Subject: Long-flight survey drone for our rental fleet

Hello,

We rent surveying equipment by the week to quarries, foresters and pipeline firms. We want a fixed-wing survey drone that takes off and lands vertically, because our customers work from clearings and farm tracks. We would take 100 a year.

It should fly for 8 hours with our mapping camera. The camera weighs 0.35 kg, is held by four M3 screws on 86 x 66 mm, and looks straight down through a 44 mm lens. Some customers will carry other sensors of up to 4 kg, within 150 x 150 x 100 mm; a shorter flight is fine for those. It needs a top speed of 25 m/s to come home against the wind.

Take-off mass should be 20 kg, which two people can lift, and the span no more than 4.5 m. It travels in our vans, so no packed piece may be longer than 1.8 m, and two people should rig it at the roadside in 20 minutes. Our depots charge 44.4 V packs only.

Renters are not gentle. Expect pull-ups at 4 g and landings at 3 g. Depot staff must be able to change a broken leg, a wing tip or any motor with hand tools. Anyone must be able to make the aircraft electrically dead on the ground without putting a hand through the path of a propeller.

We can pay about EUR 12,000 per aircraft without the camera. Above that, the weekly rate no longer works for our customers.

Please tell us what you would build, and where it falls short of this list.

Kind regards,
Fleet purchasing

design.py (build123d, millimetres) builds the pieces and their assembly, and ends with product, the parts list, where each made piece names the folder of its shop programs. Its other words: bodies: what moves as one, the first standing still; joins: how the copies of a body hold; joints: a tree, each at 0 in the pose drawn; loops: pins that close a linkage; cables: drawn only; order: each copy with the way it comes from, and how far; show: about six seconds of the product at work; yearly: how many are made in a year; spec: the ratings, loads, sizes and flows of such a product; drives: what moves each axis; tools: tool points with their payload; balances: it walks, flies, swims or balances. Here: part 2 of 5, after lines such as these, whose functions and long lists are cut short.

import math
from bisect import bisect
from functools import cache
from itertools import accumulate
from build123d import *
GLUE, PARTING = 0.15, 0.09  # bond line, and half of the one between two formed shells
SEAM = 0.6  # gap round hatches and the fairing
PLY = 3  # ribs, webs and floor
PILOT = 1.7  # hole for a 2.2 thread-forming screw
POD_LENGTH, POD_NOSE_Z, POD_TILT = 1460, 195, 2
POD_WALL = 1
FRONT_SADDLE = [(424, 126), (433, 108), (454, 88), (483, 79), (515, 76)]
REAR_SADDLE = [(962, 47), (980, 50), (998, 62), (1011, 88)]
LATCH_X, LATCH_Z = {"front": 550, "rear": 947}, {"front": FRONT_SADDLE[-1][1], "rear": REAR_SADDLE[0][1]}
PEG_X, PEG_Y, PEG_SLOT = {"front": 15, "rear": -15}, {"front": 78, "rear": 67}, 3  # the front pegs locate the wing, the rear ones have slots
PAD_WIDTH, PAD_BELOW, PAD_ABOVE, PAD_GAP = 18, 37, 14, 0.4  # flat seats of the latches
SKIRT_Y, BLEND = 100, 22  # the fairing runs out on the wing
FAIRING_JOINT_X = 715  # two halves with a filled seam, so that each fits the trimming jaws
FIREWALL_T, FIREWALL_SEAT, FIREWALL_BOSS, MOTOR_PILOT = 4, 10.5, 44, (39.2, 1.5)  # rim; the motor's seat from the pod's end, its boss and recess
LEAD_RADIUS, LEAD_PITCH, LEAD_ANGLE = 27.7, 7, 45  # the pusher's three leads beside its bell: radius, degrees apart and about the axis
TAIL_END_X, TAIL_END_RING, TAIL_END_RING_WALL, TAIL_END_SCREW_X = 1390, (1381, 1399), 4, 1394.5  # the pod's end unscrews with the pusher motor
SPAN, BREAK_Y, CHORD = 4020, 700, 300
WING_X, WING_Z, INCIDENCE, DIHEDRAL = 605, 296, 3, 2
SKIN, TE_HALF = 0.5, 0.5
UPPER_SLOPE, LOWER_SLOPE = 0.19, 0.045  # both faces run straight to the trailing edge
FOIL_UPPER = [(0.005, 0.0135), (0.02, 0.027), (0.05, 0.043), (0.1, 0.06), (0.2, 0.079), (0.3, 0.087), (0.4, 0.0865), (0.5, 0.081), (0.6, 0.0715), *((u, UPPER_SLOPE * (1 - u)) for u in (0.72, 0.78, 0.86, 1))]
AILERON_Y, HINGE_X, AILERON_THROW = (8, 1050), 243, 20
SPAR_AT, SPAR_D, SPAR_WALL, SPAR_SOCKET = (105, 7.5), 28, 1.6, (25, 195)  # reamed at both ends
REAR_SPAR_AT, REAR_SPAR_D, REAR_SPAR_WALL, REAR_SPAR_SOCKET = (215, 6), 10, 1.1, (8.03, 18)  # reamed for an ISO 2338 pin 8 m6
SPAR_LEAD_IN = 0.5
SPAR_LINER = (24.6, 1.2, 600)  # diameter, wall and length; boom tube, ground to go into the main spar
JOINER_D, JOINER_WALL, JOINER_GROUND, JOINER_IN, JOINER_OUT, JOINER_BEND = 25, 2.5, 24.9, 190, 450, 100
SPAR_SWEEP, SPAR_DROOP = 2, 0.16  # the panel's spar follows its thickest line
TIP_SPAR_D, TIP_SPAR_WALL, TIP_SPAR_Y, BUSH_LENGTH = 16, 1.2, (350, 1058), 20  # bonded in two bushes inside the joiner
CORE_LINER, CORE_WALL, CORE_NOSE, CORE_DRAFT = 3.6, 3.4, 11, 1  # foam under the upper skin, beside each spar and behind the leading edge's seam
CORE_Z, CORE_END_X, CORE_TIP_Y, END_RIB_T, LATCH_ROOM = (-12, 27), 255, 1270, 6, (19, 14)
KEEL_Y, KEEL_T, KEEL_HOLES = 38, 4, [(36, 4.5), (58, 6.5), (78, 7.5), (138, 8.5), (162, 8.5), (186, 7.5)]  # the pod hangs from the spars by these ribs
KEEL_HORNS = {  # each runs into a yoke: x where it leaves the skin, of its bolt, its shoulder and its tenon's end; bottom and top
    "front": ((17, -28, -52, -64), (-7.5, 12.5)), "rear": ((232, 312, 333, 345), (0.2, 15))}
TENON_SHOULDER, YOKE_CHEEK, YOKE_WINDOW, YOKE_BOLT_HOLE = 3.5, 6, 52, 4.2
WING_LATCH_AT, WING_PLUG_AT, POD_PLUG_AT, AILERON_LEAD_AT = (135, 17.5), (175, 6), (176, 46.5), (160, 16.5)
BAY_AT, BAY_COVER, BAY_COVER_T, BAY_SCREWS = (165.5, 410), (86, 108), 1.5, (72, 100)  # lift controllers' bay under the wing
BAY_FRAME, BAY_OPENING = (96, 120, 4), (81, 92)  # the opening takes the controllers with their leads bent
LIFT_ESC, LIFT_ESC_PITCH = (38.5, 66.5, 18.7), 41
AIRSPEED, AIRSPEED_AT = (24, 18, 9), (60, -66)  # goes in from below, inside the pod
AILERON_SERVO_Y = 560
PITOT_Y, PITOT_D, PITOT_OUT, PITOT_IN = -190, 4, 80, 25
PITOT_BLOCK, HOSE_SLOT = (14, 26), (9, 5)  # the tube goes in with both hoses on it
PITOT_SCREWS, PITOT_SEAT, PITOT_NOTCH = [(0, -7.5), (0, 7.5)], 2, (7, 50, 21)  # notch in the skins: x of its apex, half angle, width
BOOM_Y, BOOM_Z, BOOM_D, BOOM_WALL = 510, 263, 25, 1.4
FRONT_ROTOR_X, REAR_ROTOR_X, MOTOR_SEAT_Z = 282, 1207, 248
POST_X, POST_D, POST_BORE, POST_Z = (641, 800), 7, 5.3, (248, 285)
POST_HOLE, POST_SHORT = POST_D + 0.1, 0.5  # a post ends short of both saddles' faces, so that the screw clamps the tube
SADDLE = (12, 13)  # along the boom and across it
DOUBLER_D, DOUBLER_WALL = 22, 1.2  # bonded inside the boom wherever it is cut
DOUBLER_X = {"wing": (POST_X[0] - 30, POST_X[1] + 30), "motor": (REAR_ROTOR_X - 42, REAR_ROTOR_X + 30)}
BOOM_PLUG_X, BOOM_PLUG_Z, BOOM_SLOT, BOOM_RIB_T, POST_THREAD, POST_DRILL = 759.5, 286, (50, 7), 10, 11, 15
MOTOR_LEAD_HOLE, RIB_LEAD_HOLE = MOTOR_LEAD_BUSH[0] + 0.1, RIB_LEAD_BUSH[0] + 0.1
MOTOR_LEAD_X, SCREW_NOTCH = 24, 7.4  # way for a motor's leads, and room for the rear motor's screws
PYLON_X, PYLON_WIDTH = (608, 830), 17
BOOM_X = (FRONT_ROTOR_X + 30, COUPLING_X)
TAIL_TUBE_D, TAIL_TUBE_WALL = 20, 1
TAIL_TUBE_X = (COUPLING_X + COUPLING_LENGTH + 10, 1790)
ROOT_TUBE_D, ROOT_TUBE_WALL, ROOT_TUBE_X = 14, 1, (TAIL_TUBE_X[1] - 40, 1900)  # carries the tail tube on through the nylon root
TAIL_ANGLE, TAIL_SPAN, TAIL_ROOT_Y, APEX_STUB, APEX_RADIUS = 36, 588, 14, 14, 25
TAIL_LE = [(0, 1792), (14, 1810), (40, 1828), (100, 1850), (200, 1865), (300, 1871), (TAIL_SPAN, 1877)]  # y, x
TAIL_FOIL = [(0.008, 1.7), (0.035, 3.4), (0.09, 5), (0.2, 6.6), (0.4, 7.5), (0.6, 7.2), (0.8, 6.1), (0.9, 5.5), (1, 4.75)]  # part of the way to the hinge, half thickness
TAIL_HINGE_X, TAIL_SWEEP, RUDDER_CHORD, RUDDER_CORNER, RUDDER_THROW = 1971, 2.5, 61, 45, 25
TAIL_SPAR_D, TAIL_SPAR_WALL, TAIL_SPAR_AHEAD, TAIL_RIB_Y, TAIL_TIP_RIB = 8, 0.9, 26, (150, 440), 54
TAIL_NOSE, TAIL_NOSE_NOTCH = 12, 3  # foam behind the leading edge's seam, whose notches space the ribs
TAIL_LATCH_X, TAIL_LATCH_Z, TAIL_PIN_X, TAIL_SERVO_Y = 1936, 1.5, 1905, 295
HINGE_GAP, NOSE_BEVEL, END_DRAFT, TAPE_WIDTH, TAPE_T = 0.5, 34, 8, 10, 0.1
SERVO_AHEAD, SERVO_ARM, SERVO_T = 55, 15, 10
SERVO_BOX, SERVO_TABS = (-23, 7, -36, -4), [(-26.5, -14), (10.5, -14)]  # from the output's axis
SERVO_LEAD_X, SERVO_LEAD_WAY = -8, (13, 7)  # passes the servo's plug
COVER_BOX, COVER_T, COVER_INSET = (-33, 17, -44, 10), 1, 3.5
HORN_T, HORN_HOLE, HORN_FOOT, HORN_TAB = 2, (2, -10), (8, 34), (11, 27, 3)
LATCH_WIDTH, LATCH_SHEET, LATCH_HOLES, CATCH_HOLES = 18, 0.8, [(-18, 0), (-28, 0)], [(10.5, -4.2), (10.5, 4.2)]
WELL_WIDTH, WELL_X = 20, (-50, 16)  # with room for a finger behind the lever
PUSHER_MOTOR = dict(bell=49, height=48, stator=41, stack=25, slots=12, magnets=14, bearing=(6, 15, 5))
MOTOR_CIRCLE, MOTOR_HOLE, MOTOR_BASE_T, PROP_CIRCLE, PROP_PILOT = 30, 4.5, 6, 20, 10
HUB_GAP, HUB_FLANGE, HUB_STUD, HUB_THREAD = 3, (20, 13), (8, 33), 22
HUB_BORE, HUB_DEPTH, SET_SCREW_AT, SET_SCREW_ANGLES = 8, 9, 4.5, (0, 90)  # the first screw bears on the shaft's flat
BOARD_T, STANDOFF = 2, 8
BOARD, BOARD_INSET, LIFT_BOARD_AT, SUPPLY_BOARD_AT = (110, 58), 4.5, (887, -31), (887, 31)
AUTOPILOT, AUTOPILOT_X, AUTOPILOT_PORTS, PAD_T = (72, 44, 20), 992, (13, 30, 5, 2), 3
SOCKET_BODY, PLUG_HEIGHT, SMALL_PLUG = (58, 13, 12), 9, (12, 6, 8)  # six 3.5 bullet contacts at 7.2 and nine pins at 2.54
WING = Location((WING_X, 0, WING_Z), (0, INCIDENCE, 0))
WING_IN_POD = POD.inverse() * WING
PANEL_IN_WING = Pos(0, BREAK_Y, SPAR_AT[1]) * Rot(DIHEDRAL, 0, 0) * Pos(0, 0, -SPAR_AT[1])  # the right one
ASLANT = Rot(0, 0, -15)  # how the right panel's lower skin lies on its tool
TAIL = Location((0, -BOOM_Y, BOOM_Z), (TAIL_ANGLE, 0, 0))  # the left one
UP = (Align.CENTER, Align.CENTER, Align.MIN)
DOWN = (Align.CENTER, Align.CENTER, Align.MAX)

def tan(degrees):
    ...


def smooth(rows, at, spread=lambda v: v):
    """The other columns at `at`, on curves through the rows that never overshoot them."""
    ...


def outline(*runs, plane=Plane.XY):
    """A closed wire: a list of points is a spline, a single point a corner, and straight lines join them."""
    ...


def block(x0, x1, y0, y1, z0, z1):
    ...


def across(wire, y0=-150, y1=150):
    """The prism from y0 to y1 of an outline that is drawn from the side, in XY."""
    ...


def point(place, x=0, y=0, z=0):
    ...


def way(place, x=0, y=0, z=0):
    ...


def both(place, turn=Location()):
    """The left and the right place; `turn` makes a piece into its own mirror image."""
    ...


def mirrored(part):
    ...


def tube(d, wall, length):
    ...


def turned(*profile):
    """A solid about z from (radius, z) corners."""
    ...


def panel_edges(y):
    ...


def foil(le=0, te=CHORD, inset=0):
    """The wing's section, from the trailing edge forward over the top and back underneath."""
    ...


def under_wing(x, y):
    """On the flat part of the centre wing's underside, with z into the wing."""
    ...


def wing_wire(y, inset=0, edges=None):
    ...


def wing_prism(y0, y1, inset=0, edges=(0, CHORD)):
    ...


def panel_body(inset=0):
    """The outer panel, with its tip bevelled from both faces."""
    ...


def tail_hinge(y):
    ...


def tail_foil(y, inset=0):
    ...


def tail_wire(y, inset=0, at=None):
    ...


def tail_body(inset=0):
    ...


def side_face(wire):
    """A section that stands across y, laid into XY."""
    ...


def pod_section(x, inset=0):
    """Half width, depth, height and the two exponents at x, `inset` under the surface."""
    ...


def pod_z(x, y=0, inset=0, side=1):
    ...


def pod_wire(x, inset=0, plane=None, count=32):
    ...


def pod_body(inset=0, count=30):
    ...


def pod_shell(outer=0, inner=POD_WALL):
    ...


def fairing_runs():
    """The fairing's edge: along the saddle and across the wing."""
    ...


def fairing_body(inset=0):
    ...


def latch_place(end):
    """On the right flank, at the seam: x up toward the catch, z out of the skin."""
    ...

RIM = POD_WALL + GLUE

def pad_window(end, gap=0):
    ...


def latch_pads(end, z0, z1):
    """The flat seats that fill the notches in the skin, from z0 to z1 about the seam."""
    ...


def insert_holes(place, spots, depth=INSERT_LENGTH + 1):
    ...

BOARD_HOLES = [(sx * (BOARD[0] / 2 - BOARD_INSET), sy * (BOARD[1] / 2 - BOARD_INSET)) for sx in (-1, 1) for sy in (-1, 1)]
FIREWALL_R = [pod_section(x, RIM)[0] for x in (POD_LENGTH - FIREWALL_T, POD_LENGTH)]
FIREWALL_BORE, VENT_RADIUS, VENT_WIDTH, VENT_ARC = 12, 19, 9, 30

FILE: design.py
def vent_slots():
    return [SlotArc(Edge.make_circle(VENT_RADIUS, start_angle=90 * k - VENT_ARC / 2, end_angle=90 * k + VENT_ARC / 2), VENT_WIDTH, mode=Mode.PRIVATE) for k in range(4)]


def make_firewall():
    """Its rim tapers with the tail cone, a recess in its boss centres the motor, and cooling air leaves between its spokes."""
    (pilot, depth), seat = MOTOR_PILOT, FIREWALL_T - FIREWALL_SEAT
    with BuildPart() as wall:
        Cone(*FIREWALL_R, FIREWALL_T, align=UP)
        Cylinder(FIREWALL_BOSS / 2, depth - seat, align=DOWN)
        add(turned((0, seat), (pilot / 2, seat), (pilot / 2, seat - depth + 0.5), (pilot / 2 + 0.5, seat - depth), (0, seat - depth)), mode=Mode.SUBTRACT)
        with BuildSketch():
            Circle(FIREWALL_BORE / 2)
            with PolarLocations(MOTOR_CIRCLE / 2, 4, 45):
                Circle(MOTOR_HOLE / 2)
            add(vent_slots())
        extrude(amount=FIREWALL_SEAT, both=True, mode=Mode.SUBTRACT)
    return wall.part


def tail_end_screws():
    """On both flanks, the back and the belly, each square to the skin."""
    x, places = TAIL_END_SCREW_X, []
    for y, z, k in ((1, 0, 0), (0, 1, 2), (-1, 0, 0), (0, -1, 1)):
        before, here, after = (pod_section(x + d)[k] for d in (-1, 0, 1))
        places.append(Plane((x, y * here, z * here), z_dir=((before - after) / 2, y, z)).location * Pos(0, 0, 0.05))
    return places


def make_tail_end():
    """Comes off the pod with the firewall and the pusher motor in it."""
    with BuildPart() as end:
        add(pod_shell())
        add(block(TAIL_END_X + 0.2, POD_LENGTH + 5, -150, 150, -150, 150), mode=Mode.INTERSECT)
        with Locations(*tail_end_screws()):
            Cylinder(1.25, 8, mode=Mode.SUBTRACT)
    return end.part


def make_tail_end_ring():
    """Bonded into both pod shells; the tail end slides over it from behind."""
    x0, x1 = TAIL_END_RING
    with BuildPart() as ring:
        add(pod_body(RIM))
        add(block(x0, x1, -150, 150, -150, 150), mode=Mode.INTERSECT)
        add(Solid.make_loft([pod_wire(x, RIM + TAIL_END_RING_WALL) for x in (x0 - 1, x1 + 1)]), mode=Mode.SUBTRACT)
        with Locations(*tail_end_screws()):
            Cylinder(PILOT / 2, 15, mode=Mode.SUBTRACT)
    return ring.part


def sector(profile, degrees):
    """A piece of a ring about z, from (radius, z) corners, centred on the pusher's leads."""
    with BuildPart() as part:
        with BuildSketch(Plane.XZ.rotated((0, 0, LEAD_ANGLE - degrees / 2))):
            Polygon(*profile, align=None)
        revolve(axis=Axis.Z, revolution_arc=degrees)
    return part.part


def make_lead_guard():
    """A duct on the pusher's base, whose floor keeps the three leads off the bell; in the motor's frame."""
    floor, end, lug = PUSHER_MOTOR["bell"] / 2 + 0.6, PUSHER_MOTOR["height"] + 2, MOTOR_BASE_T
    with BuildPart() as guard:
        add(sector([(floor, lug - 4), (LEAD_RADIUS + 0.6, lug - 4), (LEAD_RADIUS + 1.5, lug + 2), (LEAD_RADIUS + 2.8, lug + 9), (LEAD_RADIUS + 2.8, end), (floor, end)], 4.2 * LEAD_PITCH))
        add(sector([(floor - 1, 0), (floor + 9, 0), (floor + 9, lug + 10), (LEAD_RADIUS + 1.8, lug + 10), (LEAD_RADIUS + 1.8, end + 1), (floor + 0.9, end + 1), (floor + 0.9, lug + 0.1), (floor - 1, lug + 0.1)], 3.3 * LEAD_PITCH), mode=Mode.SUBTRACT)
    return guard.part


def make_propeller_hub():
    (flange, length), (stud, reach), shaft = HUB_FLANGE, HUB_STUD, PUSHER_MOTOR["bearing"][0]
    with BuildPart() as hub:
        add(turned((0, 0), (flange / 2 - 0.5, 0), (flange / 2, 0.5), (flange / 2, length), (stud / 2, length), (stud / 2, length + reach - 1), (stud / 2 - 1, length + reach), (0, length + reach)))
        Cylinder(shaft / 2, HUB_DEPTH, align=UP, mode=Mode.SUBTRACT)
        with Locations(*(Rot(0, 0, angle) * Location((0, 0, SET_SCREW_AT), (0, 90, 0)) for angle in SET_SCREW_ANGLES)):
            Cylinder(2, flange, align=UP, mode=Mode.SUBTRACT)
    return hub.part


def make_autopilot_pad():
    with BuildPart() as pad:
        with BuildSketch():
            RectangleRounded(*AUTOPILOT[:2], 4)
            RectangleRounded(AUTOPILOT[0] - 24, AUTOPILOT[1] - 24, 4, mode=Mode.SUBTRACT)
        extrude(amount=PAD_T)
    return pad.part


def board():
    with BuildPart() as part:
        with BuildSketch():
            RectangleRounded(*BOARD, 3)
            with Locations(*BOARD_HOLES):
                Circle(1.6, mode=Mode.SUBTRACT)
        extrude(amount=BOARD_T)
    return part.part


def make_lift_power_board():
    return board()


def make_supply_board():
    return board()


# ---------------------------------------------------------------- centre wing


def fairing_side():
    runs = fairing_runs()
    side = outline(*runs, (REAR_SADDLE[-1][0], 140), (FRONT_SADDLE[0][0], 140))
    return side.fillet_2d(10, side.vertices().sort_by_distance(runs[2])[:1])


@cache
def wing_fairing():
    with BuildPart() as fairing:
        add(across(fairing_side(), -SKIRT_Y, SKIRT_Y))
        add(fairing_body(), mode=Mode.INTERSECT)
        add(fairing_body(POD_WALL), mode=Mode.SUBTRACT)
        add([across(pad_window(end, PAD_GAP)) for end in LATCH_X], mode=Mode.SUBTRACT)
    return fairing.part


def fairing_half(aft):
    with BuildPart() as half:
        add(wing_fairing())
        split(bisect_by=Plane((FAIRING_JOINT_X + aft * GLUE, 0, 0), z_dir=(aft, 0, 0)))
    return half.part


def make_front_wing_fairing():
    return fairing_half(-1)


def make_rear_wing_fairing():
    return fairing_half(1)


def yoke_bolt(end):
    """On the outer face of the right keel rib, in the wing's frame."""
    (_, x, _, _), heights = KEEL_HORNS[end]
    return Location((x, KEEL_Y + KEEL_T / 2, sum(heights) / 2), (-90, 0, 0))


def yoke(end):
    """Hangs on the tenons of both keel ribs and is bolted to them; it carries two catches and locates the wing on the pod."""
    x, z, ahead = LATCH_X[end], LATCH_Z[end], 1 if end == "front" else -1
    ((_, bolt, shoulder, tip), (low, high)), inner = KEEL_HORNS[end], KEEL_Y - KEEL_T / 2
    with BuildPart() as part:
        add(block(x - 3, x + 3, -120, 120, z, 130))
        with Locations(Location((x, 0, z), (0, 90, 0))):
            Box(2 * (pod_z(x) - z - 16), YOKE_WINDOW, 8, mode=Mode.SUBTRACT)
        for s in (1, -1):
            add(WING_IN_POD * block(shoulder, tip, s * (inner - YOKE_CHEEK), s * (inner + KEEL_T + 4), -30, high + 3))
            add(WING_IN_POD * block(shoulder, bolt + 8 * ahead, s * (inner - YOKE_CHEEK), s * inner, -30, high))
        add(pod_body(RIM) & block(x - 100, x + 100, -120, 120, z, 130), mode=Mode.INTERSECT)
        if end == "front":  # shelf for the satellite receiver, which ties the arch
            add(block(x - 3, x + 50, 1 - inner, inner - 1, z, z + 2))
        add([b & pod_body(RIM) for b in (block(*sorted((x + PEG_X[end] * 1.4, x - PEG_X[end] * 0.75)), s * (PEG_Y[end] - 8), s * 120, z, z + PAD_ABOVE + 2) for s in (1, -1))])
        add(latch_pads(end, 0, PAD_ABOVE + 1))
        for s in (1, -1):
            add(WING_IN_POD * block(shoulder + ahead, tip - 5 * ahead, s * inner, s * (inner + KEEL_T + 0.3), low + TENON_SHOULDER - 0.2, high - TENON_SHOULDER), mode=Mode.SUBTRACT)
        with Locations(WING_IN_POD * yoke_bolt(end)):
            Cylinder(YOKE_BOLT_HOLE / 2, 2 * KEEL_Y + KEEL_T, align=DOWN, mode=Mode.SUBTRACT)
        for place in both(latch_place(end)):
            add(insert_holes(place, CATCH_HOLES), mode=Mode.SUBTRACT)
        with Locations(*((x + PEG_X[end], s * PEG_Y[end], z) for s in (1, -1))):
            Cone(2.15, 3, 6, align=DOWN)
    return part.part


def make_front_yoke():
    return yoke("front")


def make_rear_yoke():
    return yoke("rear")


def window(x, y, length, width, radius=1.6):
    """An opening in a skin, seen from above."""
    with BuildSketch() as sketch:
        with Locations((x, y)):
            RectangleRounded(length, width, radius)
    return sketch.sketch.face()


def in_wing(x, z):
    return point(WING.inverse(), x, 0, z).X


def latch_window(x, seam_y, toward=1):
    return window(x, seam_y + toward * sum(WELL_X) / 2, WELL_WIDTH, WELL_X[1] - WELL_X[0])


def centre_windows(side):
    front, rear = (KEEL_HORNS[end][0][0] for end in ("front", "rear"))
    horns = [window(x, s * KEEL_Y, CHORD, KEEL_T + 1.2) for x in [front - CHORD / 2, *[rear + CHORD / 2] * (side > 0)] for s in (1, -1)]
    if side > 0:
        return [*horns, *(latch_window(WING_LATCH_AT[0], s * BREAK_Y, -s) for s in (1, -1))]
    socket = (SOCKET_BODY[0] + 2, SOCKET_BODY[1] + 2)
    posts = [window(in_wing(x, POST_Z[1] - 3), s * BOOM_Y, SADDLE[0] + 2, SADDLE[1] + 2) for x in POST_X for s in (1, -1)]
    bays = [window(BAY_AT[0], s * BAY_AT[1], BAY_COVER[0] + 2 * SEAM, BAY_COVER[1] + 2 * SEAM, 4 + SEAM) for s in (1, -1)]
    return [*horns, *posts, *bays, window(*AIRSPEED_AT, AIRSPEED[0] + 2, AIRSPEED[1] + 2), *(window(x, s * y, *socket) for x, y in ((in_wing(BOOM_PLUG_X, POST_Z[1] - 3), BOOM_Y), POD_PLUG_AT) for s in (1, -1))]


def skin(body, room, side, windows, parting=PARTING):
    with BuildPart() as part:
        add(body)
        add(room, mode=Mode.SUBTRACT)
        split(bisect_by=Plane.XY.offset(side * parting), keep=Keep.TOP if side > 0 else Keep.BOTTOM)
        for face in windows:
            extrude(face, amount=40, both=True, mode=Mode.SUBTRACT)
    return part.part


CENTRE_HALF = BREAK_Y - 0.2


def centre_skin(side):
    apex, angle, width = PITOT_NOTCH
    with BuildPart() as part:
        add(skin(wing_prism(-CENTRE_HALF, CENTRE_HALF), wing_prism(-BREAK_Y, BREAK_Y, SKIN), side, centre_windows(side), 0))
        add(across(outline((apex, 0), (-apex, 2 * apex * tan(angle)), (-apex, -2 * apex * tan(angle))), PITOT_Y - width / 2, PITOT_Y + width / 2), mode=Mode.SUBTRACT)
    return part.part


def make_centre_upper_skin():
    return centre_skin(1)


def make_centre_lower_skin():
    return centre_skin(-1)


def spar(d, wall, socket):
    """Both ends are reamed for the panels."""
    bore, depth = socket
    with BuildPart() as part:
        add(tube(d, wall, 2 * BREAK_Y))
        with Locations(Pos(0, 0, 2 * BREAK_Y), Rot(180, 0, 0)):
            CounterSinkHole(bore / 2, bore / 2 + SPAR_LEAD_IN, depth, 90)
    return part.part


def make_main_spar():
    return spar(SPAR_D, SPAR_WALL, SPAR_SOCKET)


def make_rear_spar():
    return spar(REAR_SPAR_D, REAR_SPAR_WALL, REAR_SPAR_SOCKET)


def make_spar_liner():
    """Bonded inside the middle of the main spar, where the pod hangs."""
    return tube(*SPAR_LINER)


def lightening(edges, x0, x1, margin=4.5):
    """A window in a rib between x0 and x1, which follows both skins."""
    points = foil(*edges)
    top, bottom = points[len(FOIL_UPPER) :: -1], points[len(FOIL_UPPER) :]
    with BuildSketch() as hole:
        Polygon(*((x, smooth(rows, x)[0] + margin * s) for rows, s, xs in ((bottom, 1, (x0, x1)), (top, -1, (x1, x0))) for x in xs), align=None)
        fillet(hole.vertices(), 3.2)
    return hole.sketch


def rib_sketch(edges, tubes, windows, end=CHORD - 20):
    with BuildSketch() as rib:
        add(side_face(wing_wire(0, SKIN + GLUE, edges)))
        with Locations((end, 0)):
            Rectangle(CHORD, 60, align=(Align.MIN, Align.CENTER), mode=Mode.SUBTRACT)
        for at, d in tubes:
            with Locations(at):
                Circle(d / 2 + 0.1, mode=Mode.SUBTRACT)
        for x0, x1 in windows:
            add(lightening(edges, x0, x1), mode=Mode.SUBTRACT)
    return rib.sketch


def plate(sketch, thickness):
    """A flat piece about its own middle."""
    with BuildPart() as part:
        add(sketch)
        extrude(amount=thickness / 2, both=True)
    return part.part


CENTRE_TUBES = [(SPAR_AT, SPAR_D), (REAR_SPAR_AT, REAR_SPAR_D)]


def make_keel_rib():
    """Threaded on both spars, with a horn out through each edge of the wing."""
    with BuildSketch() as rib:
        add(rib_sketch((0, CHORD), CENTRE_TUBES, []))
        for (root, bolt, shoulder, tip), (low, high) in KEEL_HORNS.values():
            out = math.copysign(1, tip - root)
            edge = [(root + 2 * out, 0), (shoulder, 0), (shoulder, TENON_SHOULDER), (tip - out, TENON_SHOULDER), (tip, TENON_SHOULDER + 1)]
            Polygon(*[*((x, low + z) for x, z in edge), *((x, high - z) for x, z in edge[::-1])][:: int(out)], align=None)
            with Locations((bolt, (low + high) / 2)):
                Circle(YOKE_BOLT_HOLE / 2, mode=Mode.SUBTRACT)
        with Locations(*KEEL_HOLES):
            Circle(7, mode=Mode.SUBTRACT)
    return plate(rib.sketch, KEEL_T)


def drafted(corners, up=True):
    """A prism through the wing's depth on an outline seen from above, which narrows upward or downward."""
    low, high = CORE_Z
    with BuildPart() as prism:
        with BuildSketch(Plane.XY.offset(low) if up else Plane((0, 0, high), x_dir=(1, 0, 0), z_dir=(0, 0, -1))):
            Polygon(*(corners if up else [(x, -y) for x, y in corners[::-1]]), align=None)
        extrude(amount=high - low, taper=CORE_DRAFT)
    return prism.part


def oblong(x0, x1, y0, y1):
    return [(x0, y0), (x1, y0), (x1, y1), (x0, y1)]


def groove(d, y0, y1):
    """Round a tube on the y axis, and open downward."""
    r, depth = d / 2 + 0.1, 30
    with BuildPart() as slot:
        with BuildSketch(Plane.XZ.offset(-y0)):
            Circle(r)
            Polygon((r, 0), (-r, 0), (-r - depth * tan(CORE_DRAFT), -depth), (r + depth * tan(CORE_DRAFT), -depth), align=None)
        extrude(amount=y1 - y0, dir=(0, 1, 0))
    return slot.part


def walled(d):
    """From a tube's axis to the far side of the foam wall beside it."""
    return d / 2 + 0.5 + CORE_WALL


def core_room(body, plan, channels, cuts):
    """What is foam of a wing's inside: all within `plan` but for `cuts`, and for `channels` that leave a liner under the upper skin."""
    with BuildPart() as room:
        add(drafted(plan, up=False))
        for channel in channels:
            add(drafted(channel) & body.moved(Pos(0, 0, -CORE_LINER)), mode=Mode.SUBTRACT)
        add(cuts, mode=Mode.SUBTRACT)
    return room.part


def core(body, room):
    """Is laid over the spars from above, spaces the ribs, and is bonded to both skins."""
    with BuildPart() as foam:
        add(body)
        add(room, mode=Mode.INTERSECT)
    return foam.part


CORE_Y = {"middle": (KEEL_T / 2 - KEEL_Y, KEEL_Y - KEEL_T / 2), "inner": (KEEL_Y + KEEL_T / 2, BOOM_Y - BOOM_RIB_T / 2), "outer": (BOOM_Y + BOOM_RIB_T / 2, BREAK_Y - END_RIB_T)}


@cache
def centre_core(bay, pitot=False):
    """The body and the room of a core between two ribs, on the right."""
    y0, y1 = CORE_Y[bay]
    body, x = wing_prism(y0 - 30, y1 + 30, SKIN + GLUE), WING_LATCH_AT[0]
    sides = [CORE_NOSE, *(at[0] + s * walled(d) for at, d in CENTRE_TUBES for s in (-1, 1)), CHORD]
    cuts = [Pos(at[0], 0, at[1]) * groove(d, y0 - 10, y1 + 10) for at, d in CENTRE_TUBES]
    if bay == "inner":  # room for the controllers and their frame
        length, width, height = BAY_FRAME
        cuts += [under_wing(*BAY_AT) * Pos(0, 0, -2) * extrude(window(0, 0, length + 2, width + 2), amount=height + 3, taper=5, mode=Mode.PRIVATE),
                 drafted(oblong(BAY_AT[0] + 28, sides[3] - 0.3, BAY_AT[1] - LIFT_ESC[1] / 2 - 2, BAY_AT[1] + LIFT_ESC[1] / 2 + 2))]
    if bay == "outer":  # for the catch's seat
        cuts.append(drafted(oblong(x - LATCH_ROOM[0], x + LATCH_ROOM[1], BREAK_Y - WELL_X[1] - 4, BREAK_Y)))
    if pitot:
        cuts.append(drafted(oblong(-10, PITOT_BLOCK[0] + 0.8, -PITOT_Y - PITOT_BLOCK[1] / 2 - 0.8, -PITOT_Y + PITOT_BLOCK[1] / 2 + 0.8)))
    return body, core_room(body, oblong(-5, CORE_END_X, y0, y1), [oblong(x0, x1, y0 - 10, y1 + 10) for x0, x1 in zip(sides[::2], sides[1::2])], cuts)


def make_middle_core():
    return core(*centre_core("middle"))


def make_inner_core_right():
    return core(*centre_core("inner"))


def make_inner_core_left():
    return mirrored(core(*centre_core("inner", pitot=True)))


def make_outer_core_right():
    return core(*centre_core("outer"))


def make_outer_core_left():
    return mirrored(make_outer_core_right())


def make_controller_frame():
    """Bonded inside the lower skin; z = 0 is the skin's outer face."""
    length, width = BAY_COVER
    with BuildPart() as frame:
        with BuildSketch(Plane.XY.offset(SKIN + GLUE)):
            RectangleRounded(*BAY_FRAME[:2], 5)
            RectangleRounded(*BAY_OPENING, 2, mode=Mode.SUBTRACT)
        extrude(amount=BAY_FRAME[2])
        with BuildSketch():
            RectangleRounded(length + 2 * SEAM, width + 2 * SEAM, 4 + SEAM)
        extrude(amount=BAY_COVER_T, mode=Mode.SUBTRACT)
        with Locations((0, 0, BAY_COVER_T)):
            with GridLocations(*BAY_SCREWS, 2, 2):
                Cylinder(3.5, 6, align=UP)
                Cylinder(PILOT / 2, 20, mode=Mode.SUBTRACT)
    return frame.part


def make_controller_cover():
    """Carries two lift controllers and is their heat sink."""
    with BuildPart() as cover:
        with BuildSketch():
            RectangleRounded(*BAY_COVER, 4)
            with GridLocations(*BAY_SCREWS, 2, 2):
                Circle(1.3, mode=Mode.SUBTRACT)
        extrude(amount=BAY_COVER_T)
    return cover.part


def boom_rib_sketch():
    """Drawn from the side where it stands, so that the posts' seats are level."""
    seat, (length, _, height) = POST_Z[1], SOCKET_BODY
    with BuildSketch() as rib:
        with Locations(Location((WING_X, WING_Z), -INCIDENCE)):
            add(rib_sketch((0, CHORD), CENTRE_TUBES, [(52, 84)], end=REAR_SPAR_AT[0] + 14))
        with Locations((POST_X[0] - 16, WING_Z)):
            Rectangle(60, 80, align=(Align.MAX, Align.CENTER), mode=Mode.SUBTRACT)
        with Locations(*((x, seat - 10) for x in POST_X)):
            RectangleRounded(SADDLE[0] + 6.6, 20, 3.2, mode=Mode.SUBTRACT)
        with Locations((BOOM_PLUG_X, BOOM_PLUG_Z)):  # locates the socket
            RectangleRounded(length + 0.2, 2 * height + 0.2, 3.2, mode=Mode.SUBTRACT)
    return rib.sketch


def aileron_lead_hole():
    at = point(WING, AILERON_LEAD_AT[0], 0, AILERON_LEAD_AT[1])
    return at.X, at.Z


def make_boom_rib():
    with BuildPart() as rib:
        add(plate(boom_rib_sketch(), BOOM_RIB_T))
        with Locations(*(Location((x, POST_Z[1], 0), (90, 0, 0)) for x in POST_X)):
            Hole(2.5, POST_THREAD)  # M5
            Hole(2.1, POST_DRILL)
        with Locations(aileron_lead_hole()):
            Hole(RIB_LEAD_HOLE / 2)
    return rib.part


WING_LATCH = Location((WING_LATCH_AT[0], BREAK_Y, WING_LATCH_AT[1]), (0, 0, -90))  # the right one, in the wing's frame; its lever lies on the panel
WING_PLUG = Location((WING_PLUG_AT[0], BREAK_Y, WING_PLUG_AT[1]), (90, 0, 0))


def well(place):
    return place * block(*WELL_X, -WELL_WIDTH / 2, WELL_WIDTH / 2, 0, 20)


def small_plug_pocket(place):
    return place * block(-SMALL_PLUG[0] / 2 - 0.1, SMALL_PLUG[0] / 2 + 0.1, -SMALL_PLUG[1] / 2 - 0.1, SMALL_PLUG[1] / 2 + 0.1, -12, 12)


@cache
def make_end_rib_right():
    x = WING_LATCH_AT[0]
    with BuildPart() as rib:
        with BuildSketch(Plane.XZ.offset(-BREAK_Y)):
            add(rib_sketch((0, CHORD), CENTRE_TUBES, [(22, 84)]))
        extrude(amount=END_RIB_T, dir=(0, -1, 0))
        add(block(x - 13, x + 13, BREAK_Y - WELL_X[1] - 3, BREAK_Y, WING_LATCH_AT[1] - 9, 40) & wing_prism(BREAK_Y - 60, BREAK_Y + 5, SKIN + GLUE + 0.05))
        add([well(WING_LATCH), small_plug_pocket(WING_PLUG), *insert_holes(WING_LATCH, CATCH_HOLES)], mode=Mode.SUBTRACT)
    return rib.part


def make_end_rib_left():
    return mirrored(make_end_rib_right())


PITOT = Rot(0, -90, 0)  # z forward


def make_pitot_mount():
    with BuildPart() as mount:
        for x, width, height in ((8, 27, 24), (0, 23, 16), (-8, 11, 10), (-16, 7, 7)):
            with BuildSketch(Plane.YZ.offset(x)):
                Ellipse(width / 2, height / 2 + 0.01)
        loft()
        add(wing_prism(-20, 20, -GLUE), mode=Mode.SUBTRACT)
        add(block(-1, PITOT_SEAT, -9.5, 9.5, -2.6, 2.6))
        with Locations(PITOT):
            Cylinder(PITOT_D / 2 + 0.1, 60, mode=Mode.SUBTRACT)
            with Locations(*PITOT_SCREWS):
                Cylinder(1.2, 20, mode=Mode.SUBTRACT)
                with Locations((0, 0, 0.5)):
                    Cylinder(2.3, 10, align=UP, mode=Mode.SUBTRACT)
    return mount.part


def make_pitot_block():
    length, width = PITOT_BLOCK
    with BuildPart() as nose:
        add(wing_prism(-width, width, SKIN + GLUE))
        add(block(PITOT_SEAT, length, -width / 2, width / 2, -20, 20), mode=Mode.INTERSECT)
        with BuildSketch(Plane.YZ):
            SlotOverall(*HOSE_SLOT)
        extrude(amount=length, mode=Mode.SUBTRACT)
        with Locations(PITOT):
            with Locations(*PITOT_SCREWS):
                Cylinder(PILOT / 2, 60, mode=Mode.SUBTRACT)
    return nose.part


# ---------------------------------------------------------------- outer panels


def hinge_height(y):
    return TE_HALF + UPPER_SLOPE * (panel_edges(y)[1] - HINGE_X)


def hinge_frame(start, end, aft):
    """On a hinge line: y along it, x aft in the plane of the upper face."""
    along = (Vector(end) - Vector(start)).normalized()
    up = Vector(aft).cross(along).normalized()
    return Plane(start, x_dir=along.cross(up), z_dir=up).location


AILERON = hinge_frame(*((HINGE_X, y, hinge_height(y)) for y in AILERON_Y), (1, 0, -UPPER_SLOPE))  # in the panel's frame
AILERON_SIZE = dict(length=AILERON_Y[1] - AILERON_Y[0] - 1, chords=[(panel_edges(y)[1] - HINGE_X) * math.hypot(1, UPPER_SLOPE) for y in AILERON_Y], wedge=math.degrees(math.atan(UPPER_SLOPE) + math.atan(LOWER_SLOPE)), corner=0, horn=AILERON_SERVO_Y - AILERON_Y[0])
RUDDER_SLOPE = (TAIL_FOIL[-1][1] - TE_HALF) / RUDDER_CHORD
RUDDER = hinge_frame(*((tail_hinge(y), y, TAIL_FOIL[-1][1]) for y in (TAIL_ROOT_Y, TAIL_SPAN)), (1, -tan(TAIL_SWEEP), -RUDDER_SLOPE))  # in the tail's frame
RUDDER_SIZE = dict(length=TAIL_SPAN - TAIL_ROOT_Y - 1, chords=[RUDDER_CHORD] * 2, wedge=2 * math.degrees(math.atan(RUDDER_SLOPE)), corner=RUDDER_CORNER, horn=TAIL_SERVO_Y - TAIL_ROOT_Y)


def servo_place(hinge, size, depth, tilt):
    """On the servo's output, in the plane of its arm: SERVO_AHEAD before the hinge and `depth` under it, measured along and square to a line that is tilted from the upper face."""
    return hinge * Pos(0, size["horn"], 0) * Rot(0, -tilt, 0) * Pos(-SERVO_AHEAD, 0, -depth)


AILERON_SERVO = servo_place(AILERON, AILERON_SIZE, hinge_height(AILERON_SERVO_Y) * (1 + LOWER_SLOPE / UPPER_SLOPE) + 0.37 - SERVO_T / 2 - 0.1 - COVER_T, AILERON_SIZE["wedge"])
RUDDER_SERVO = servo_place(RUDDER, RUDDER_SIZE, TAIL_FOIL[-1][1] + 0.9, RUDDER_SIZE["wedge"] / 2)


def cover_window(place):
    x0, x1, y0, y1 = COVER_BOX
    centre, along = point(place, (x0 + x1) / 2, (y0 + y1) / 2, -SERVO_T / 2 - COVER_T), way(place, x=1)
    return Location((centre.X, centre.Y), math.degrees(math.atan2(along.Y, along.X))) * window(0, 0, x1 - x0 + 1.2, y1 - y0 + 1.2, 3.6)


def panel_windows(side):
    y0, y1 = AILERON_Y
    bay = window(HINGE_X + 40, (y0 + y1) / 2, 80, y1 - y0 + 3)
    return [bay, latch_window(WING_LATCH_AT[0], 0, -1) if side > 0 else cover_window(AILERON_SERVO)]


@cache
def make_panel_upper_skin_right():
    return skin(panel_body(), panel_body(SKIN), 1, panel_windows(1))


@cache
def make_panel_lower_skin_right():
    with BuildPart() as lower:
        with Locations(ASLANT):
            add(skin(panel_body(), panel_body(SKIN), -1, panel_windows(-1)))
    return lower.part


def make_panel_upper_skin_left():
    return mirrored(make_panel_upper_skin_right())


def make_panel_lower_skin_left():
    return mirrored(make_panel_lower_skin_right())


WEB_X, BAY_END_Y = HINGE_X - 2 - PLY, AILERON_Y[1] + 2
PANEL_SPAR = Pos(SPAR_AT[0], 0, SPAR_AT[1]) * Rot(-SPAR_DROOP, 0, -SPAR_SWEEP)  # y along it, in the panel's frame
JOINER_WAY = way(PANEL_IN_WING * PANEL_SPAR, y=1)
JOINER_ANGLE, JOINER_ROLL = JOINER_WAY.get_angle(Vector(0, 1, 0)), math.degrees(math.atan2(JOINER_WAY.X, JOINER_WAY.Z))

@cache
def panel_core():
    """The body and the room of the right panel's core, which closes the end of the aileron's bay."""
    body, x, (_, tip) = panel_body(SKIN + GLUE), WING_LATCH_AT[0], TIP_SPAR_Y
    nose = lambda ys: [(panel_edges(y)[0] + CORE_NOSE, y) for y in ys]
    wall = lambda side, y, d: (point(PANEL_SPAR, y=y).X + side * walled(d), y)
    beside_spar = lambda side: [wall(side, 0, JOINER_D), wall(side, JOINER_OUT + 2, JOINER_D), wall(side, JOINER_OUT + 12, TIP_SPAR_D), wall(side, tip + 5, TIP_SPAR_D)]
    aft = lambda y: panel_edges(y)[1] - 20
    plan = [(-5, END_RIB_T), (WEB_X, END_RIB_T), (WEB_X, BAY_END_Y), (aft(BAY_END_Y), BAY_END_Y), (aft(CORE_TIP_Y), CORE_TIP_Y), (-5, CORE_TIP_Y)]
    channel = [*nose([0]), *beside_spar(-1), *beside_spar(1)[::-1], (CHORD, 0), (CHORD, BAY_END_Y - 1), (WEB_X - 5, BAY_END_Y - 1), (WEB_X - 5, BAY_END_Y + 4), (CHORD, BAY_END_Y + 4),
               (CHORD, CORE_TIP_Y - 5), *nose([CORE_TIP_Y - 5, 1230, 1180, 1120, 1040, 900, 750, 600, 450, 300, 150])]
    grooves = [PANEL_SPAR * groove(d, 0, y + 10) & drafted(oblong(0, CHORD, 0, y + 1.5)) for d, y in ((JOINER_D, JOINER_OUT), (TIP_SPAR_D, tip))]
    seats = [drafted(oblong(x - LATCH_ROOM[0], x + LATCH_ROOM[1], 0, 4 - WELL_X[0])), drafted(oblong(REAR_SPAR_AT[0] - 8, REAR_SPAR_AT[0] + 8, 0, 20))]
    return body, core_room(body, plan, [channel], [*grooves, *seats])


@cache
def make_panel_core_right():
    return core(*panel_core())


def make_panel_core_left():
    return mirrored(make_panel_core_right())


def make_aileron_web():
    aft = lambda y: panel_edges(y)[1] - WEB_X - PLY
    y0, y1, inset = END_RIB_T + 0.1, BAY_END_Y - 0.1, SKIN + GLUE - TE_HALF
    with BuildSketch() as web:
        Polygon(*((y, inset - LOWER_SLOPE * aft(y)) for y in (y0, y1)), *((y, UPPER_SLOPE * aft(y) - inset) for y in (y1, y0)), align=None)
    return plate(web.sketch, PLY)


@cache
def make_root_rib_right():
    """Its face leans by the dihedral, to bear on the centre wing's end rib."""
    x, wing = WING_LATCH_AT[0], PANEL_IN_WING.inverse()
    with BuildPart() as rib:
        with BuildSketch(Plane.XZ.offset(-END_RIB_T)):
            add(rib_sketch(panel_edges(END_RIB_T), [], [(22, 84)]))
        extrude(amount=END_RIB_T + 2, dir=(0, -1, 0))
        with Locations(PANEL_SPAR * Rot(-90, 0, 0)):
            Cylinder(JOINER_D / 2 + 0.15, 30, mode=Mode.SUBTRACT)
        add(block(x - 13, x + 13, 0, 3 - WELL_X[0], WING_LATCH_AT[1] - 9, 40) & Solid.make_loft([wing_wire(y, SKIN + GLUE + 0.05) for y in (-1, 10 - WELL_X[0])]))
        with Locations(wing * Location((REAR_SPAR_AT[0], BREAK_Y, REAR_SPAR_AT[1]), (-90, 0, 0))):
            Cylinder(6.5, 18, align=UP)
            Cylinder(4.05, 30, mode=Mode.SUBTRACT)
        add(wing * block(-10, CHORD + 10, BREAK_Y - 20, BREAK_Y, -30, 40), mode=Mode.SUBTRACT)
        add([well(wing * WING_LATCH), small_plug_pocket(wing * WING_PLUG), *insert_holes(wing * WING_LATCH, LATCH_HOLES)], mode=Mode.SUBTRACT)
    return rib.part


def make_root_rib_left():
    return mirrored(make_root_rib_right())


JOINER_SEAT, JOINER_CHAMFER = (-JOINER_IN, 0), 0.4  # ground over all that enters the main spar


def make_wing_joiner():
    """From inside the main spar into the panel; one bend gives both dihedral and sweep."""
    r, (start, end) = JOINER_GROUND / 2, JOINER_SEAT
    with BuildPart() as joiner:
        with BuildLine() as path:
            FilletPolyline((0, start, 0), (0, 0, 0), point(Rot(JOINER_ANGLE, 0, 0), y=JOINER_OUT), radius=JOINER_BEND)
        with BuildSketch(Plane.XZ.offset(JOINER_IN)):
            Circle(JOINER_D / 2)
            Circle(JOINER_D / 2 - JOINER_WALL, mode=Mode.SUBTRACT)
        sweep(path=path.line)
        with BuildSketch():
            Polygon((r - JOINER_CHAMFER, start), (r + 1, start), (r + 1, end), (r, end), (r, start + JOINER_CHAMFER), align=None)
        revolve(axis=Axis.Y, mode=Mode.SUBTRACT)
    return joiner.part


def make_tip_spar():
    return tube(TIP_SPAR_D, TIP_SPAR_WALL, TIP_SPAR_Y[1] - TIP_SPAR_Y[0])


BUSH_D, BUSH_BORE = JOINER_D - 2 * JOINER_WALL - 0.2, TIP_SPAR_D + 0.2


def make_spar_bush():
    r, bore = BUSH_D / 2, BUSH_BORE / 2
    return turned((bore, 0), (r - 0.5, 0), (r, 0.5), (r, BUSH_LENGTH - 0.5), (r - 0.5, BUSH_LENGTH), (bore + 0.5, BUSH_LENGTH), (bore, BUSH_LENGTH - 0.5))


# ---------------------------------------------------------------- control surfaces


def surface_plan(size, inset=0):
    length, (root, tip) = size["length"], size["chords"]
    with BuildSketch() as plan:
        Polygon((HINGE_GAP, 1 + inset), (root, 1 + inset), (tip, length - inset), (HINGE_GAP, length - inset), align=None)
        if size["corner"]:
            fillet(plan.vertices().sort_by_distance((root, 0))[0], size["corner"] - inset)
    return plan.sketch


def underside(size, y=0):
    """On a surface's flat underside, below the hinge at y: x aft along it, z into it."""
    (root, tip), slope = size["chords"], tan(size["wedge"])
    taper = (tip - root) / size["length"]
    up = Vector(-slope, slope * taper, 1).normalized()
    return Plane((0, y, -2 * TE_HALF - slope * (root + taper * y)), x_dir=(1, 0, slope), z_dir=up).location


def surface_body(size, inset=0):
    """Under the flat upper skin: a wedge with a bevelled nose and drafted ends."""
    nose = Plane((HINGE_GAP, 0, -SKIN), z_dir=(1, 0, tan(NOSE_BEVEL)))
    with BuildPart() as body:
        with BuildSketch(Plane.XY.offset(-SKIN + 0.2 * bool(inset))):
            add(surface_plan(size, inset))
        extrude(amount=-20, taper=END_DRAFT)
        split(bisect_by=nose.offset(inset))
        split(bisect_by=Plane(underside(size)).offset(inset))
    return body.part


def horn_place(size):
    return underside(size, size["horn"])


def horn_slot(size):
    x0, x1, _ = HORN_TAB
    with BuildSketch(Plane(horn_place(size))) as slot:
        with Locations(((x0 + x1) / 2, 0)):
            SlotOverall(x1 - x0 + 3.5, 2.5)
    return slot.sketch


def surface_shell(size):
    with BuildPart() as shell:
        add(surface_body(size))
        add(surface_body(size, SKIN), mode=Mode.SUBTRACT)
        split(bisect_by=Plane.XY.offset(-SKIN - PARTING), keep=Keep.BOTTOM)
        extrude(horn_slot(size), amount=1.2, dir=(0, 0, 1), both=True, mode=Mode.SUBTRACT)
    return shell.part


@cache
def make_aileron_shell_right():
    return surface_shell(AILERON_SIZE)


def make_aileron_shell_left():
    return mirrored(make_aileron_shell_right())


@cache
def make_ruddervator_shell_left():
    return surface_shell(RUDDER_SIZE)


def make_ruddervator_shell_right():
    return mirrored(make_ruddervator_shell_left())


def make_aileron_skin():
    return plate(surface_plan(AILERON_SIZE), SKIN)


def make_ruddervator_skin():
    return plate(surface_plan(RUDDER_SIZE), SKIN)


def hinge_tape(size):
    with BuildPart() as tape:
        Box(TAPE_WIDTH, size["length"] - 20, TAPE_T, align=UP)
    return tape.part


def make_control_horn():
    (x, z), (x0, x1), (t0, t1, tab) = HORN_HOLE, HORN_FOOT, HORN_TAB
    with BuildSketch() as horn:
        with Locations((x, z)):
            Circle(3.5)
        with Locations(((x0 + x1) / 2, -0.6)):
            Rectangle(x1 - x0, 1)
        make_hull()
        with Locations(((t0 + t1) / 2, -0.2)):  # bonded in the shell's slot
            Rectangle(t1 - t0, tab + 0.2, align=(Align.CENTER, Align.MIN))
        with Locations((x, z)):
            Circle(1.1, mode=Mode.SUBTRACT)
    return plate(horn.sketch, HORN_T)


def cover_screws():
    x0, x1, y0, y1 = COVER_BOX
    return [(x, y) for x in (x0 + COVER_INSET, x1 - COVER_INSET) for y in (y0 + COVER_INSET, y1 - COVER_INSET)]


def make_servo_cover():
    x0, x1, y0, y1 = COVER_BOX
    with BuildSketch() as cover:
        add(window((x0 + x1) / 2, (y0 + y1) / 2, x1 - x0, y1 - y0, 3))
        RectangleRounded(18, 4, 1.5, mode=Mode.SUBTRACT)
        with Locations(*cover_screws()):
            Circle(1.2, mode=Mode.SUBTRACT)
    return plate(cover.sketch, COVER_T)


def servo_frame(place, room):
    x0, x1, y0, y1 = COVER_BOX
    face = -SERVO_T / 2 - 0.1
    with BuildPart() as frame:
        add(block(x0 - 4, x1 + 4, y0 - 4, y1 + 4, face - 3, SERVO_T / 2 + 1.4))
        add(place.inverse() * room, mode=Mode.INTERSECT)
        add(block(x0 - 0.6, x1 + 0.6, y0 - 0.6, y1 + 0.6, face - 5, face), mode=Mode.SUBTRACT)
        add(block(SERVO_BOX[0] - 0.3, SERVO_BOX[1] + 0.3, SERVO_BOX[2] - 0.3, y1 - 3, -9, SERVO_T / 2 + 0.1), mode=Mode.SUBTRACT)
        add(block(-9, 9, -3, 3, -9, 4), mode=Mode.SUBTRACT)  # the arm swings here
        with Locations((SERVO_LEAD_X, SERVO_BOX[2], 0)):
            Box(SERVO_LEAD_WAY[0], 20, SERVO_LEAD_WAY[1], align=(Align.CENTER, Align.MAX, Align.CENTER), mode=Mode.SUBTRACT)
        for x, y in SERVO_TABS:
            add(block(x - 4, x + 4, y - 3.5, y + 3.5, -9, 0.6), mode=Mode.SUBTRACT)
        with Locations(*SERVO_TABS, *cover_screws()):
            Cylinder(PILOT / 2, 20, mode=Mode.SUBTRACT)
    return frame.part


@cache
def make_aileron_servo_frame_right():
    return servo_frame(AILERON_SERVO, panel_body(SKIN + GLUE))


def make_aileron_servo_frame_left():
    return mirrored(make_aileron_servo_frame_right())


@cache
def make_tail_servo_frame_left():
    return servo_frame(RUDDER_SERVO, tail_body(SKIN + GLUE))


def make_tail_servo_frame_right():
    return mirrored(make_tail_servo_frame_left())


# ---------------------------------------------------------------- tail

TAIL_SPAR = Location((tail_hinge(0) - TAIL_SPAR_AHEAD, 0, 0), (0, 0, -TAIL_SWEEP)) * Rot(-90, 0, 0)  # z up the spar
TAIL_SPAR_Y = (TAIL_ROOT_Y - 2, TAIL_SPAN + 12)
TAIL_LATCH = Location((TAIL_LATCH_X, TAIL_SPAN, TAIL_LATCH_Z), (0, 0, 90))
TAIL_PIN = Location((TAIL_PIN_X, TAIL_SPAN, 0), (0, 0, -TAIL_SWEEP)) * Rot(-90, 0, 0)
TAIL_WEB_AHEAD, TAIL_STUB = 1 + PLY, 26
TAIL_WEB = Location((tail_hinge(0) - TAIL_WEB_AHEAD + PLY / 2, 0, 0), (0, 0, -TAIL_SWEEP)) * Pos(0, (TAIL_ROOT_Y + TAIL_SPAN) / 2, 0) * Plane.YZ.location


def tail_windows(side, latch=False):
    return [cover_window(RUDDER_SERVO)] if side < 0 else [latch_window(TAIL_LATCH_X, TAIL_SPAN)] * latch


def tail_skin(side, latch=False):
    with BuildPart() as part:
        add(skin(tail_body(), tail_body(SKIN), side, tail_windows(side, latch)))
        split(bisect_by=Plane.XZ.offset(PARTING - TAIL_SPAN))
    return part.part


def make_tail_outer_skin_left():
    return tail_skin(1, latch=True)


def make_tail_outer_skin_right():
    return mirrored(tail_skin(1))


@cache
def make_tail_inner_skin_left():
    return tail_skin(-1)


def make_tail_inner_skin_right():
    return mirrored(make_tail_inner_skin_left())


def make_tail_spar():
    return tube(TAIL_SPAR_D, TAIL_SPAR_WALL, TAIL_SPAR_Y[1] - TAIL_SPAR_Y[0])


def make_tail_web():
    with BuildSketch() as web:
        Rectangle(TAIL_SPAN - TAIL_ROOT_Y - 2, 2 * (TAIL_FOIL[-1][1] - SKIN - GLUE + 0.05))
    return plate(web.sketch, PLY)


def behind_web():
    return Location((tail_hinge(0) - TAIL_WEB_AHEAD - 0.1, 0, 0), (0, 0, -TAIL_SWEEP)) * block(0, 40, -50, TAIL_SPAN + 50, -20, 20)


def tail_rib(k):
    y = TAIL_RIB_Y[k]
    le = smooth(TAIL_LE, y)[0]
    with BuildSketch() as rib:
        add(side_face(tail_wire(y + PLY, SKIN + GLUE)))
        with Locations((tail_hinge(y) - TAIL_WEB_AHEAD - 0.15, 0)):
            Rectangle(20, 20, align=(Align.MIN, Align.CENTER), mode=Mode.SUBTRACT)
        with Locations((le + TAIL_NOSE - TAIL_NOSE_NOTCH + 0.1, 0)):
            Rectangle(20, 20, align=(Align.MAX, Align.CENTER), mode=Mode.SUBTRACT)
        with Locations((tail_hinge(y + PLY / 2) - TAIL_SPAR_AHEAD, 0)):
            Circle(TAIL_SPAR_D / 2 + 0.15, mode=Mode.SUBTRACT)
        with Locations((le + 48, 0)):
            SlotOverall(48, 6, mode=Mode.SUBTRACT)
    return plate(rib.sketch, PLY)


def make_tail_rib_1():
    return tail_rib(0)


def make_tail_rib_2():
    return tail_rib(1)


def make_tail_nose_core():
    """Backs the seam of the two skins, from the root to the tip rib."""
    y0, y1 = TAIL_STUB + 0.2, TAIL_SPAN - 10.2
    back = lambda y, notch=0: smooth(TAIL_LE, y)[0] + TAIL_NOSE - notch
    edge = [(back(y), y) for y in (y0, 40, 55, 75, 100, 125, 200, 300, y1)]
    for y in TAIL_RIB_Y:
        edge += [(back(y - 0.2), y - 0.2), (back(y, TAIL_NOSE_NOTCH), y - 0.1), (back(y, TAIL_NOSE_NOTCH), y + PLY + 0.1), (back(y + PLY), y + PLY + 0.2)]
    with BuildPart() as foam:
        with BuildSketch():
            Polygon((TAIL_LE[0][1], y0), *sorted(edge, key=lambda corner: corner[1]), (TAIL_LE[0][1], y1), align=None)
        extrude(amount=10, taper=CORE_DRAFT)
        mirror(about=Plane.XY)
        add(tail_body(SKIN + GLUE), mode=Mode.INTERSECT)
    return foam.part


def make_tail_root_tube():
    return tube(ROOT_TUBE_D, ROOT_TUBE_WALL, ROOT_TUBE_X[1] - ROOT_TUBE_X[0])


TAIL_LEAD_X = 1910  # where the servo's lead leaves the root


@cache
def make_tail_root_left():
    """Plugs into the tail tube, tapers out along the panel's root and reaches up between its skins."""
    x0, x1, radius = TAIL_TUBE_X[1], tail_hinge(0), TAIL_TUBE_D / 2
    spigot = radius - TAIL_TUBE_WALL - 0.1
    with BuildPart() as root:
        add(Solid.make_loft([tail_wire(y) for y in (3, 8, TAIL_ROOT_Y - 0.1)]))
        with BuildSketch():
            add(Face(outline((x0 - 40, 0), (x0 - 40, spigot - 0.8), (x0 - 39, spigot), (x0, spigot), [(x0, radius), (x0 + 60, radius - 0.3), (x0 + 120, radius - 1.5), (x1 - 4, 5.6), (x1, 5)], (x1, 0))))
        revolve(axis=Axis.X)
        stub = Solid.make_loft([tail_wire(y, SKIN + GLUE + 0.05) for y in (TAIL_ROOT_Y - 1, 20, TAIL_STUB)])
        add(stub - behind_web() - block(x0, smooth(TAIL_LE, TAIL_STUB)[0] + 8, 0, 2 * TAIL_STUB, -10, 10))
        with Locations(Location((ROOT_TUBE_X[0], 0, 0), (0, 90, 0))):  # the root tube's seat, and the way for the lead
            Cylinder(ROOT_TUBE_D / 2 + 0.1, ROOT_TUBE_X[1] - ROOT_TUBE_X[0], align=UP, mode=Mode.SUBTRACT)
            Cylinder(4.5, TAIL_LEAD_X + 9 - ROOT_TUBE_X[0], align=UP, mode=Mode.SUBTRACT)
        add([block(TAIL_LEAD_X - 8, TAIL_LEAD_X + 8, 0, TAIL_STUB + 1, -3.5, 3.5), block(TAIL_LEAD_X - 60, TAIL_LEAD_X + 20, radius, TAIL_STUB + 1, -3.5, 3.5)], mode=Mode.SUBTRACT)
        with Locations(TAIL_SPAR * Pos(0, 0, TAIL_SPAR_Y[0])):
            Cylinder(TAIL_SPAR_D / 2 + 0.1, 30, align=UP, mode=Mode.SUBTRACT)
    return root.part


def make_tail_root_right():
    return mirrored(make_tail_root_left())


def tail_tip_rib(latch):
    x = TAIL_LATCH_X
    with BuildPart() as rib:
        add(block(1800, 2100, TAIL_SPAN - 10, TAIL_SPAN, -20, 20))
        if latch:
            add(block(x - 13, x + 13, TAIL_SPAN - TAIL_TIP_RIB, TAIL_SPAN, -20, 20))
        add(tail_body(SKIN + GLUE), mode=Mode.INTERSECT)
        add(behind_web(), mode=Mode.SUBTRACT)
        with Locations(TAIL_SPAR * Pos(0, 0, TAIL_SPAN)):
            Cylinder(TAIL_SPAR_D / 2 + 0.1, 60, mode=Mode.SUBTRACT)
        with Locations(TAIL_PIN):
            Cylinder(2.05, 30, mode=Mode.SUBTRACT)
        if latch:
            add([well(TAIL_LATCH), *insert_holes(TAIL_LATCH, LATCH_HOLES, 12)], mode=Mode.SUBTRACT)
    return rib.part


def make_tail_tip_rib_left():
    return tail_tip_rib(latch=True)


def make_tail_tip_rib_right():
    return mirrored(tail_tip_rib(latch=False))


def make_tail_apex():
    """The full section, carried from one panel over a short flat top to the other."""
    start, corner = point(TAIL, y=TAIL_SPAN), point(TAIL, y=TAIL_SPAN + APEX_STUB + APEX_RADIUS * tan(TAIL_ANGLE / 2))
    points, te = tail_foil(TAIL_SPAN), tail_hinge(TAIL_SPAN) + RUDDER_CHORD
    le, side = points[len(TAIL_FOIL)][0], Plane(TAIL * Pos(0, TAIL_SPAN, 0) * Rot(90, 0, 0))
    with BuildPart() as apex:
        with BuildLine() as path:
            FilletPolyline(start, corner, (0, -corner.Y, corner.Z), (0, -start.Y, start.Z), radius=APEX_RADIUS)
        with BuildSketch(side):
            add(Face(outline(points, (te, -TE_HALF), (te, TE_HALF))))
            for x0, x1, height in ((le + 7, TAIL_PIN_X - 5, 6.5), (tail_hinge(TAIL_SPAN) - 18, tail_hinge(TAIL_SPAN) + 18, 4.5)):
                with Locations(((x0 + x1) / 2, 0)):
                    SlotOverall(x1 - x0, height, mode=Mode.SUBTRACT)
        sweep(path=path.line)
        for place in both(TAIL * TAIL_SPAR * Pos(0, 0, TAIL_SPAR_Y[1] + 0.5)):
            with Locations(place):
                Cylinder(TAIL_SPAR_D / 2 + 0.1, 20, align=DOWN, mode=Mode.SUBTRACT)
        with Locations(*both(TAIL * TAIL_PIN)):
            Cylinder(2.05, 21, mode=Mode.SUBTRACT)
        add([well(TAIL * TAIL_LATCH), *insert_holes(TAIL * TAIL_LATCH, CATCH_HOLES)], mode=Mode.SUBTRACT)
    return apex.part


# ---------------------------------------------------------------- booms, along x where they stand, along z or from their own rotor


def boom_slot():
    with BuildSketch() as slot:
        with Locations((BOOM_PLUG_X, 0)):
            SlotOverall(*BOOM_SLOT)
    return slot.sketch.face()


def motor_notches():
    return [(REAR_ROTOR_X + spot.position.X, spot.position.Y) for spot in PolarLocations(MOTOR_CIRCLE / 2, 4, 45).local_locations]


def boom_tube(d, wall, span):
    """Along x, where it stands, with those of the boom's holes that fall on it."""
    with BuildPart() as boom:
        with BuildSketch(Plane.YZ.offset(span[0])):
            Circle(d / 2)
            Circle(d / 2 - wall, mode=Mode.SUBTRACT)
        extrude(amount=span[1] - span[0])
        with Locations(*((x, 0) for x in POST_X)):
            Cylinder(POST_HOLE / 2, 2 * d, mode=Mode.SUBTRACT)
        extrude(boom_slot(), amount=d, mode=Mode.SUBTRACT)
        with Locations(*motor_notches()):
            Cylinder(SCREW_NOTCH / 2, 2 * d, mode=Mode.SUBTRACT)
        with Locations((REAR_ROTOR_X - MOTOR_LEAD_X, 0)):
            Cylinder(MOTOR_LEAD_HOLE / 2, d, align=DOWN, mode=Mode.SUBTRACT)
    return boom.part


def make_boom_tube():
    """In one piece from the front motor to the tail's coupling."""
    return boom_tube(BOOM_D, BOOM_WALL, BOOM_X)


def make_wing_doubler():
    return boom_tube(DOUBLER_D, DOUBLER_WALL, DOUBLER_X["wing"])


def make_motor_doubler():
    return boom_tube(DOUBLER_D, DOUBLER_WALL, DOUBLER_X["motor"])


def make_tail_tube():
    return tube(TAIL_TUBE_D, TAIL_TUBE_WALL, TAIL_TUBE_X[1] - TAIL_TUBE_X[0])


POST_LENGTH = POST_Z[1] - POST_Z[0] - 2 * POST_SHORT


def make_boom_post():
    """Pins both saddles, the tube and its doubler in line, and keeps the leads off the thumb screw."""
    r = POST_D / 2
    return turned((POST_BORE / 2, 0), (r - 0.3, 0), (r, 0.3), (r, POST_LENGTH - 0.3), (r - 0.3, POST_LENGTH), (POST_BORE / 2, POST_LENGTH))


SADDLE_HEIGHTS = {"lower": BOOM_Z - POST_Z[0], "upper": POST_Z[1] - BOOM_Z}  # from the boom's axis


def saddle_sketch(which):
    with BuildSketch() as section:
        Rectangle(SADDLE[1], SADDLE_HEIGHTS[which], align=(Align.CENTER, Align.MIN))
        Circle(BOOM_D / 2, mode=Mode.SUBTRACT)
    return section.sketch


def boom_saddle(which):
    """The thumb screw clamps the boom between two of these, against the boom rib; z along the boom."""
    with BuildPart() as part:
        add(plate(saddle_sketch(which), SADDLE[0]))
        Cylinder(POST_HOLE / 2, 3 * BOOM_D, rotation=(90, 0, 0), mode=Mode.SUBTRACT)
    return part.part


def make_lower_saddle():
    return boom_saddle("lower")


def make_upper_saddle():
    return boom_saddle("upper")


def make_boom_pylon():
    """Only a fairing; the boom's plug lies loose in it."""
    x0, x1 = PYLON_X
    with BuildPart() as pylon:
        with BuildSketch(Plane.XY.offset(7)):
            with Locations(((x0 + x1) / 2, 0)):
                SlotOverall(x1 - x0, PYLON_WIDTH)
            with Locations(*((x, 0) for x in POST_X)):
                Rectangle(SADDLE[0] + 0.4, SADDLE[1] + 0.4, mode=Mode.SUBTRACT)
            for a, b in ((POST_X[0] + SADDLE[0], BOOM_PLUG_X - SOCKET_BODY[0] / 2 - 4), (BOOM_PLUG_X - SOCKET_BODY[0] / 2, BOOM_PLUG_X + SOCKET_BODY[0] / 2)):
                add(window((a + b) / 2, 0, b - a, SADDLE[1] + 0.4, 2), mode=Mode.SUBTRACT)
        extrude(amount=24)
        add(Pos(0, 0, -BOOM_Z) * WING * wing_prism(-20, 20, -0.3), mode=Mode.SUBTRACT)
        Cylinder(BOOM_D / 2 + 0.1, 2000, rotation=(0, 90, 0), mode=Mode.SUBTRACT)
    return pylon.part
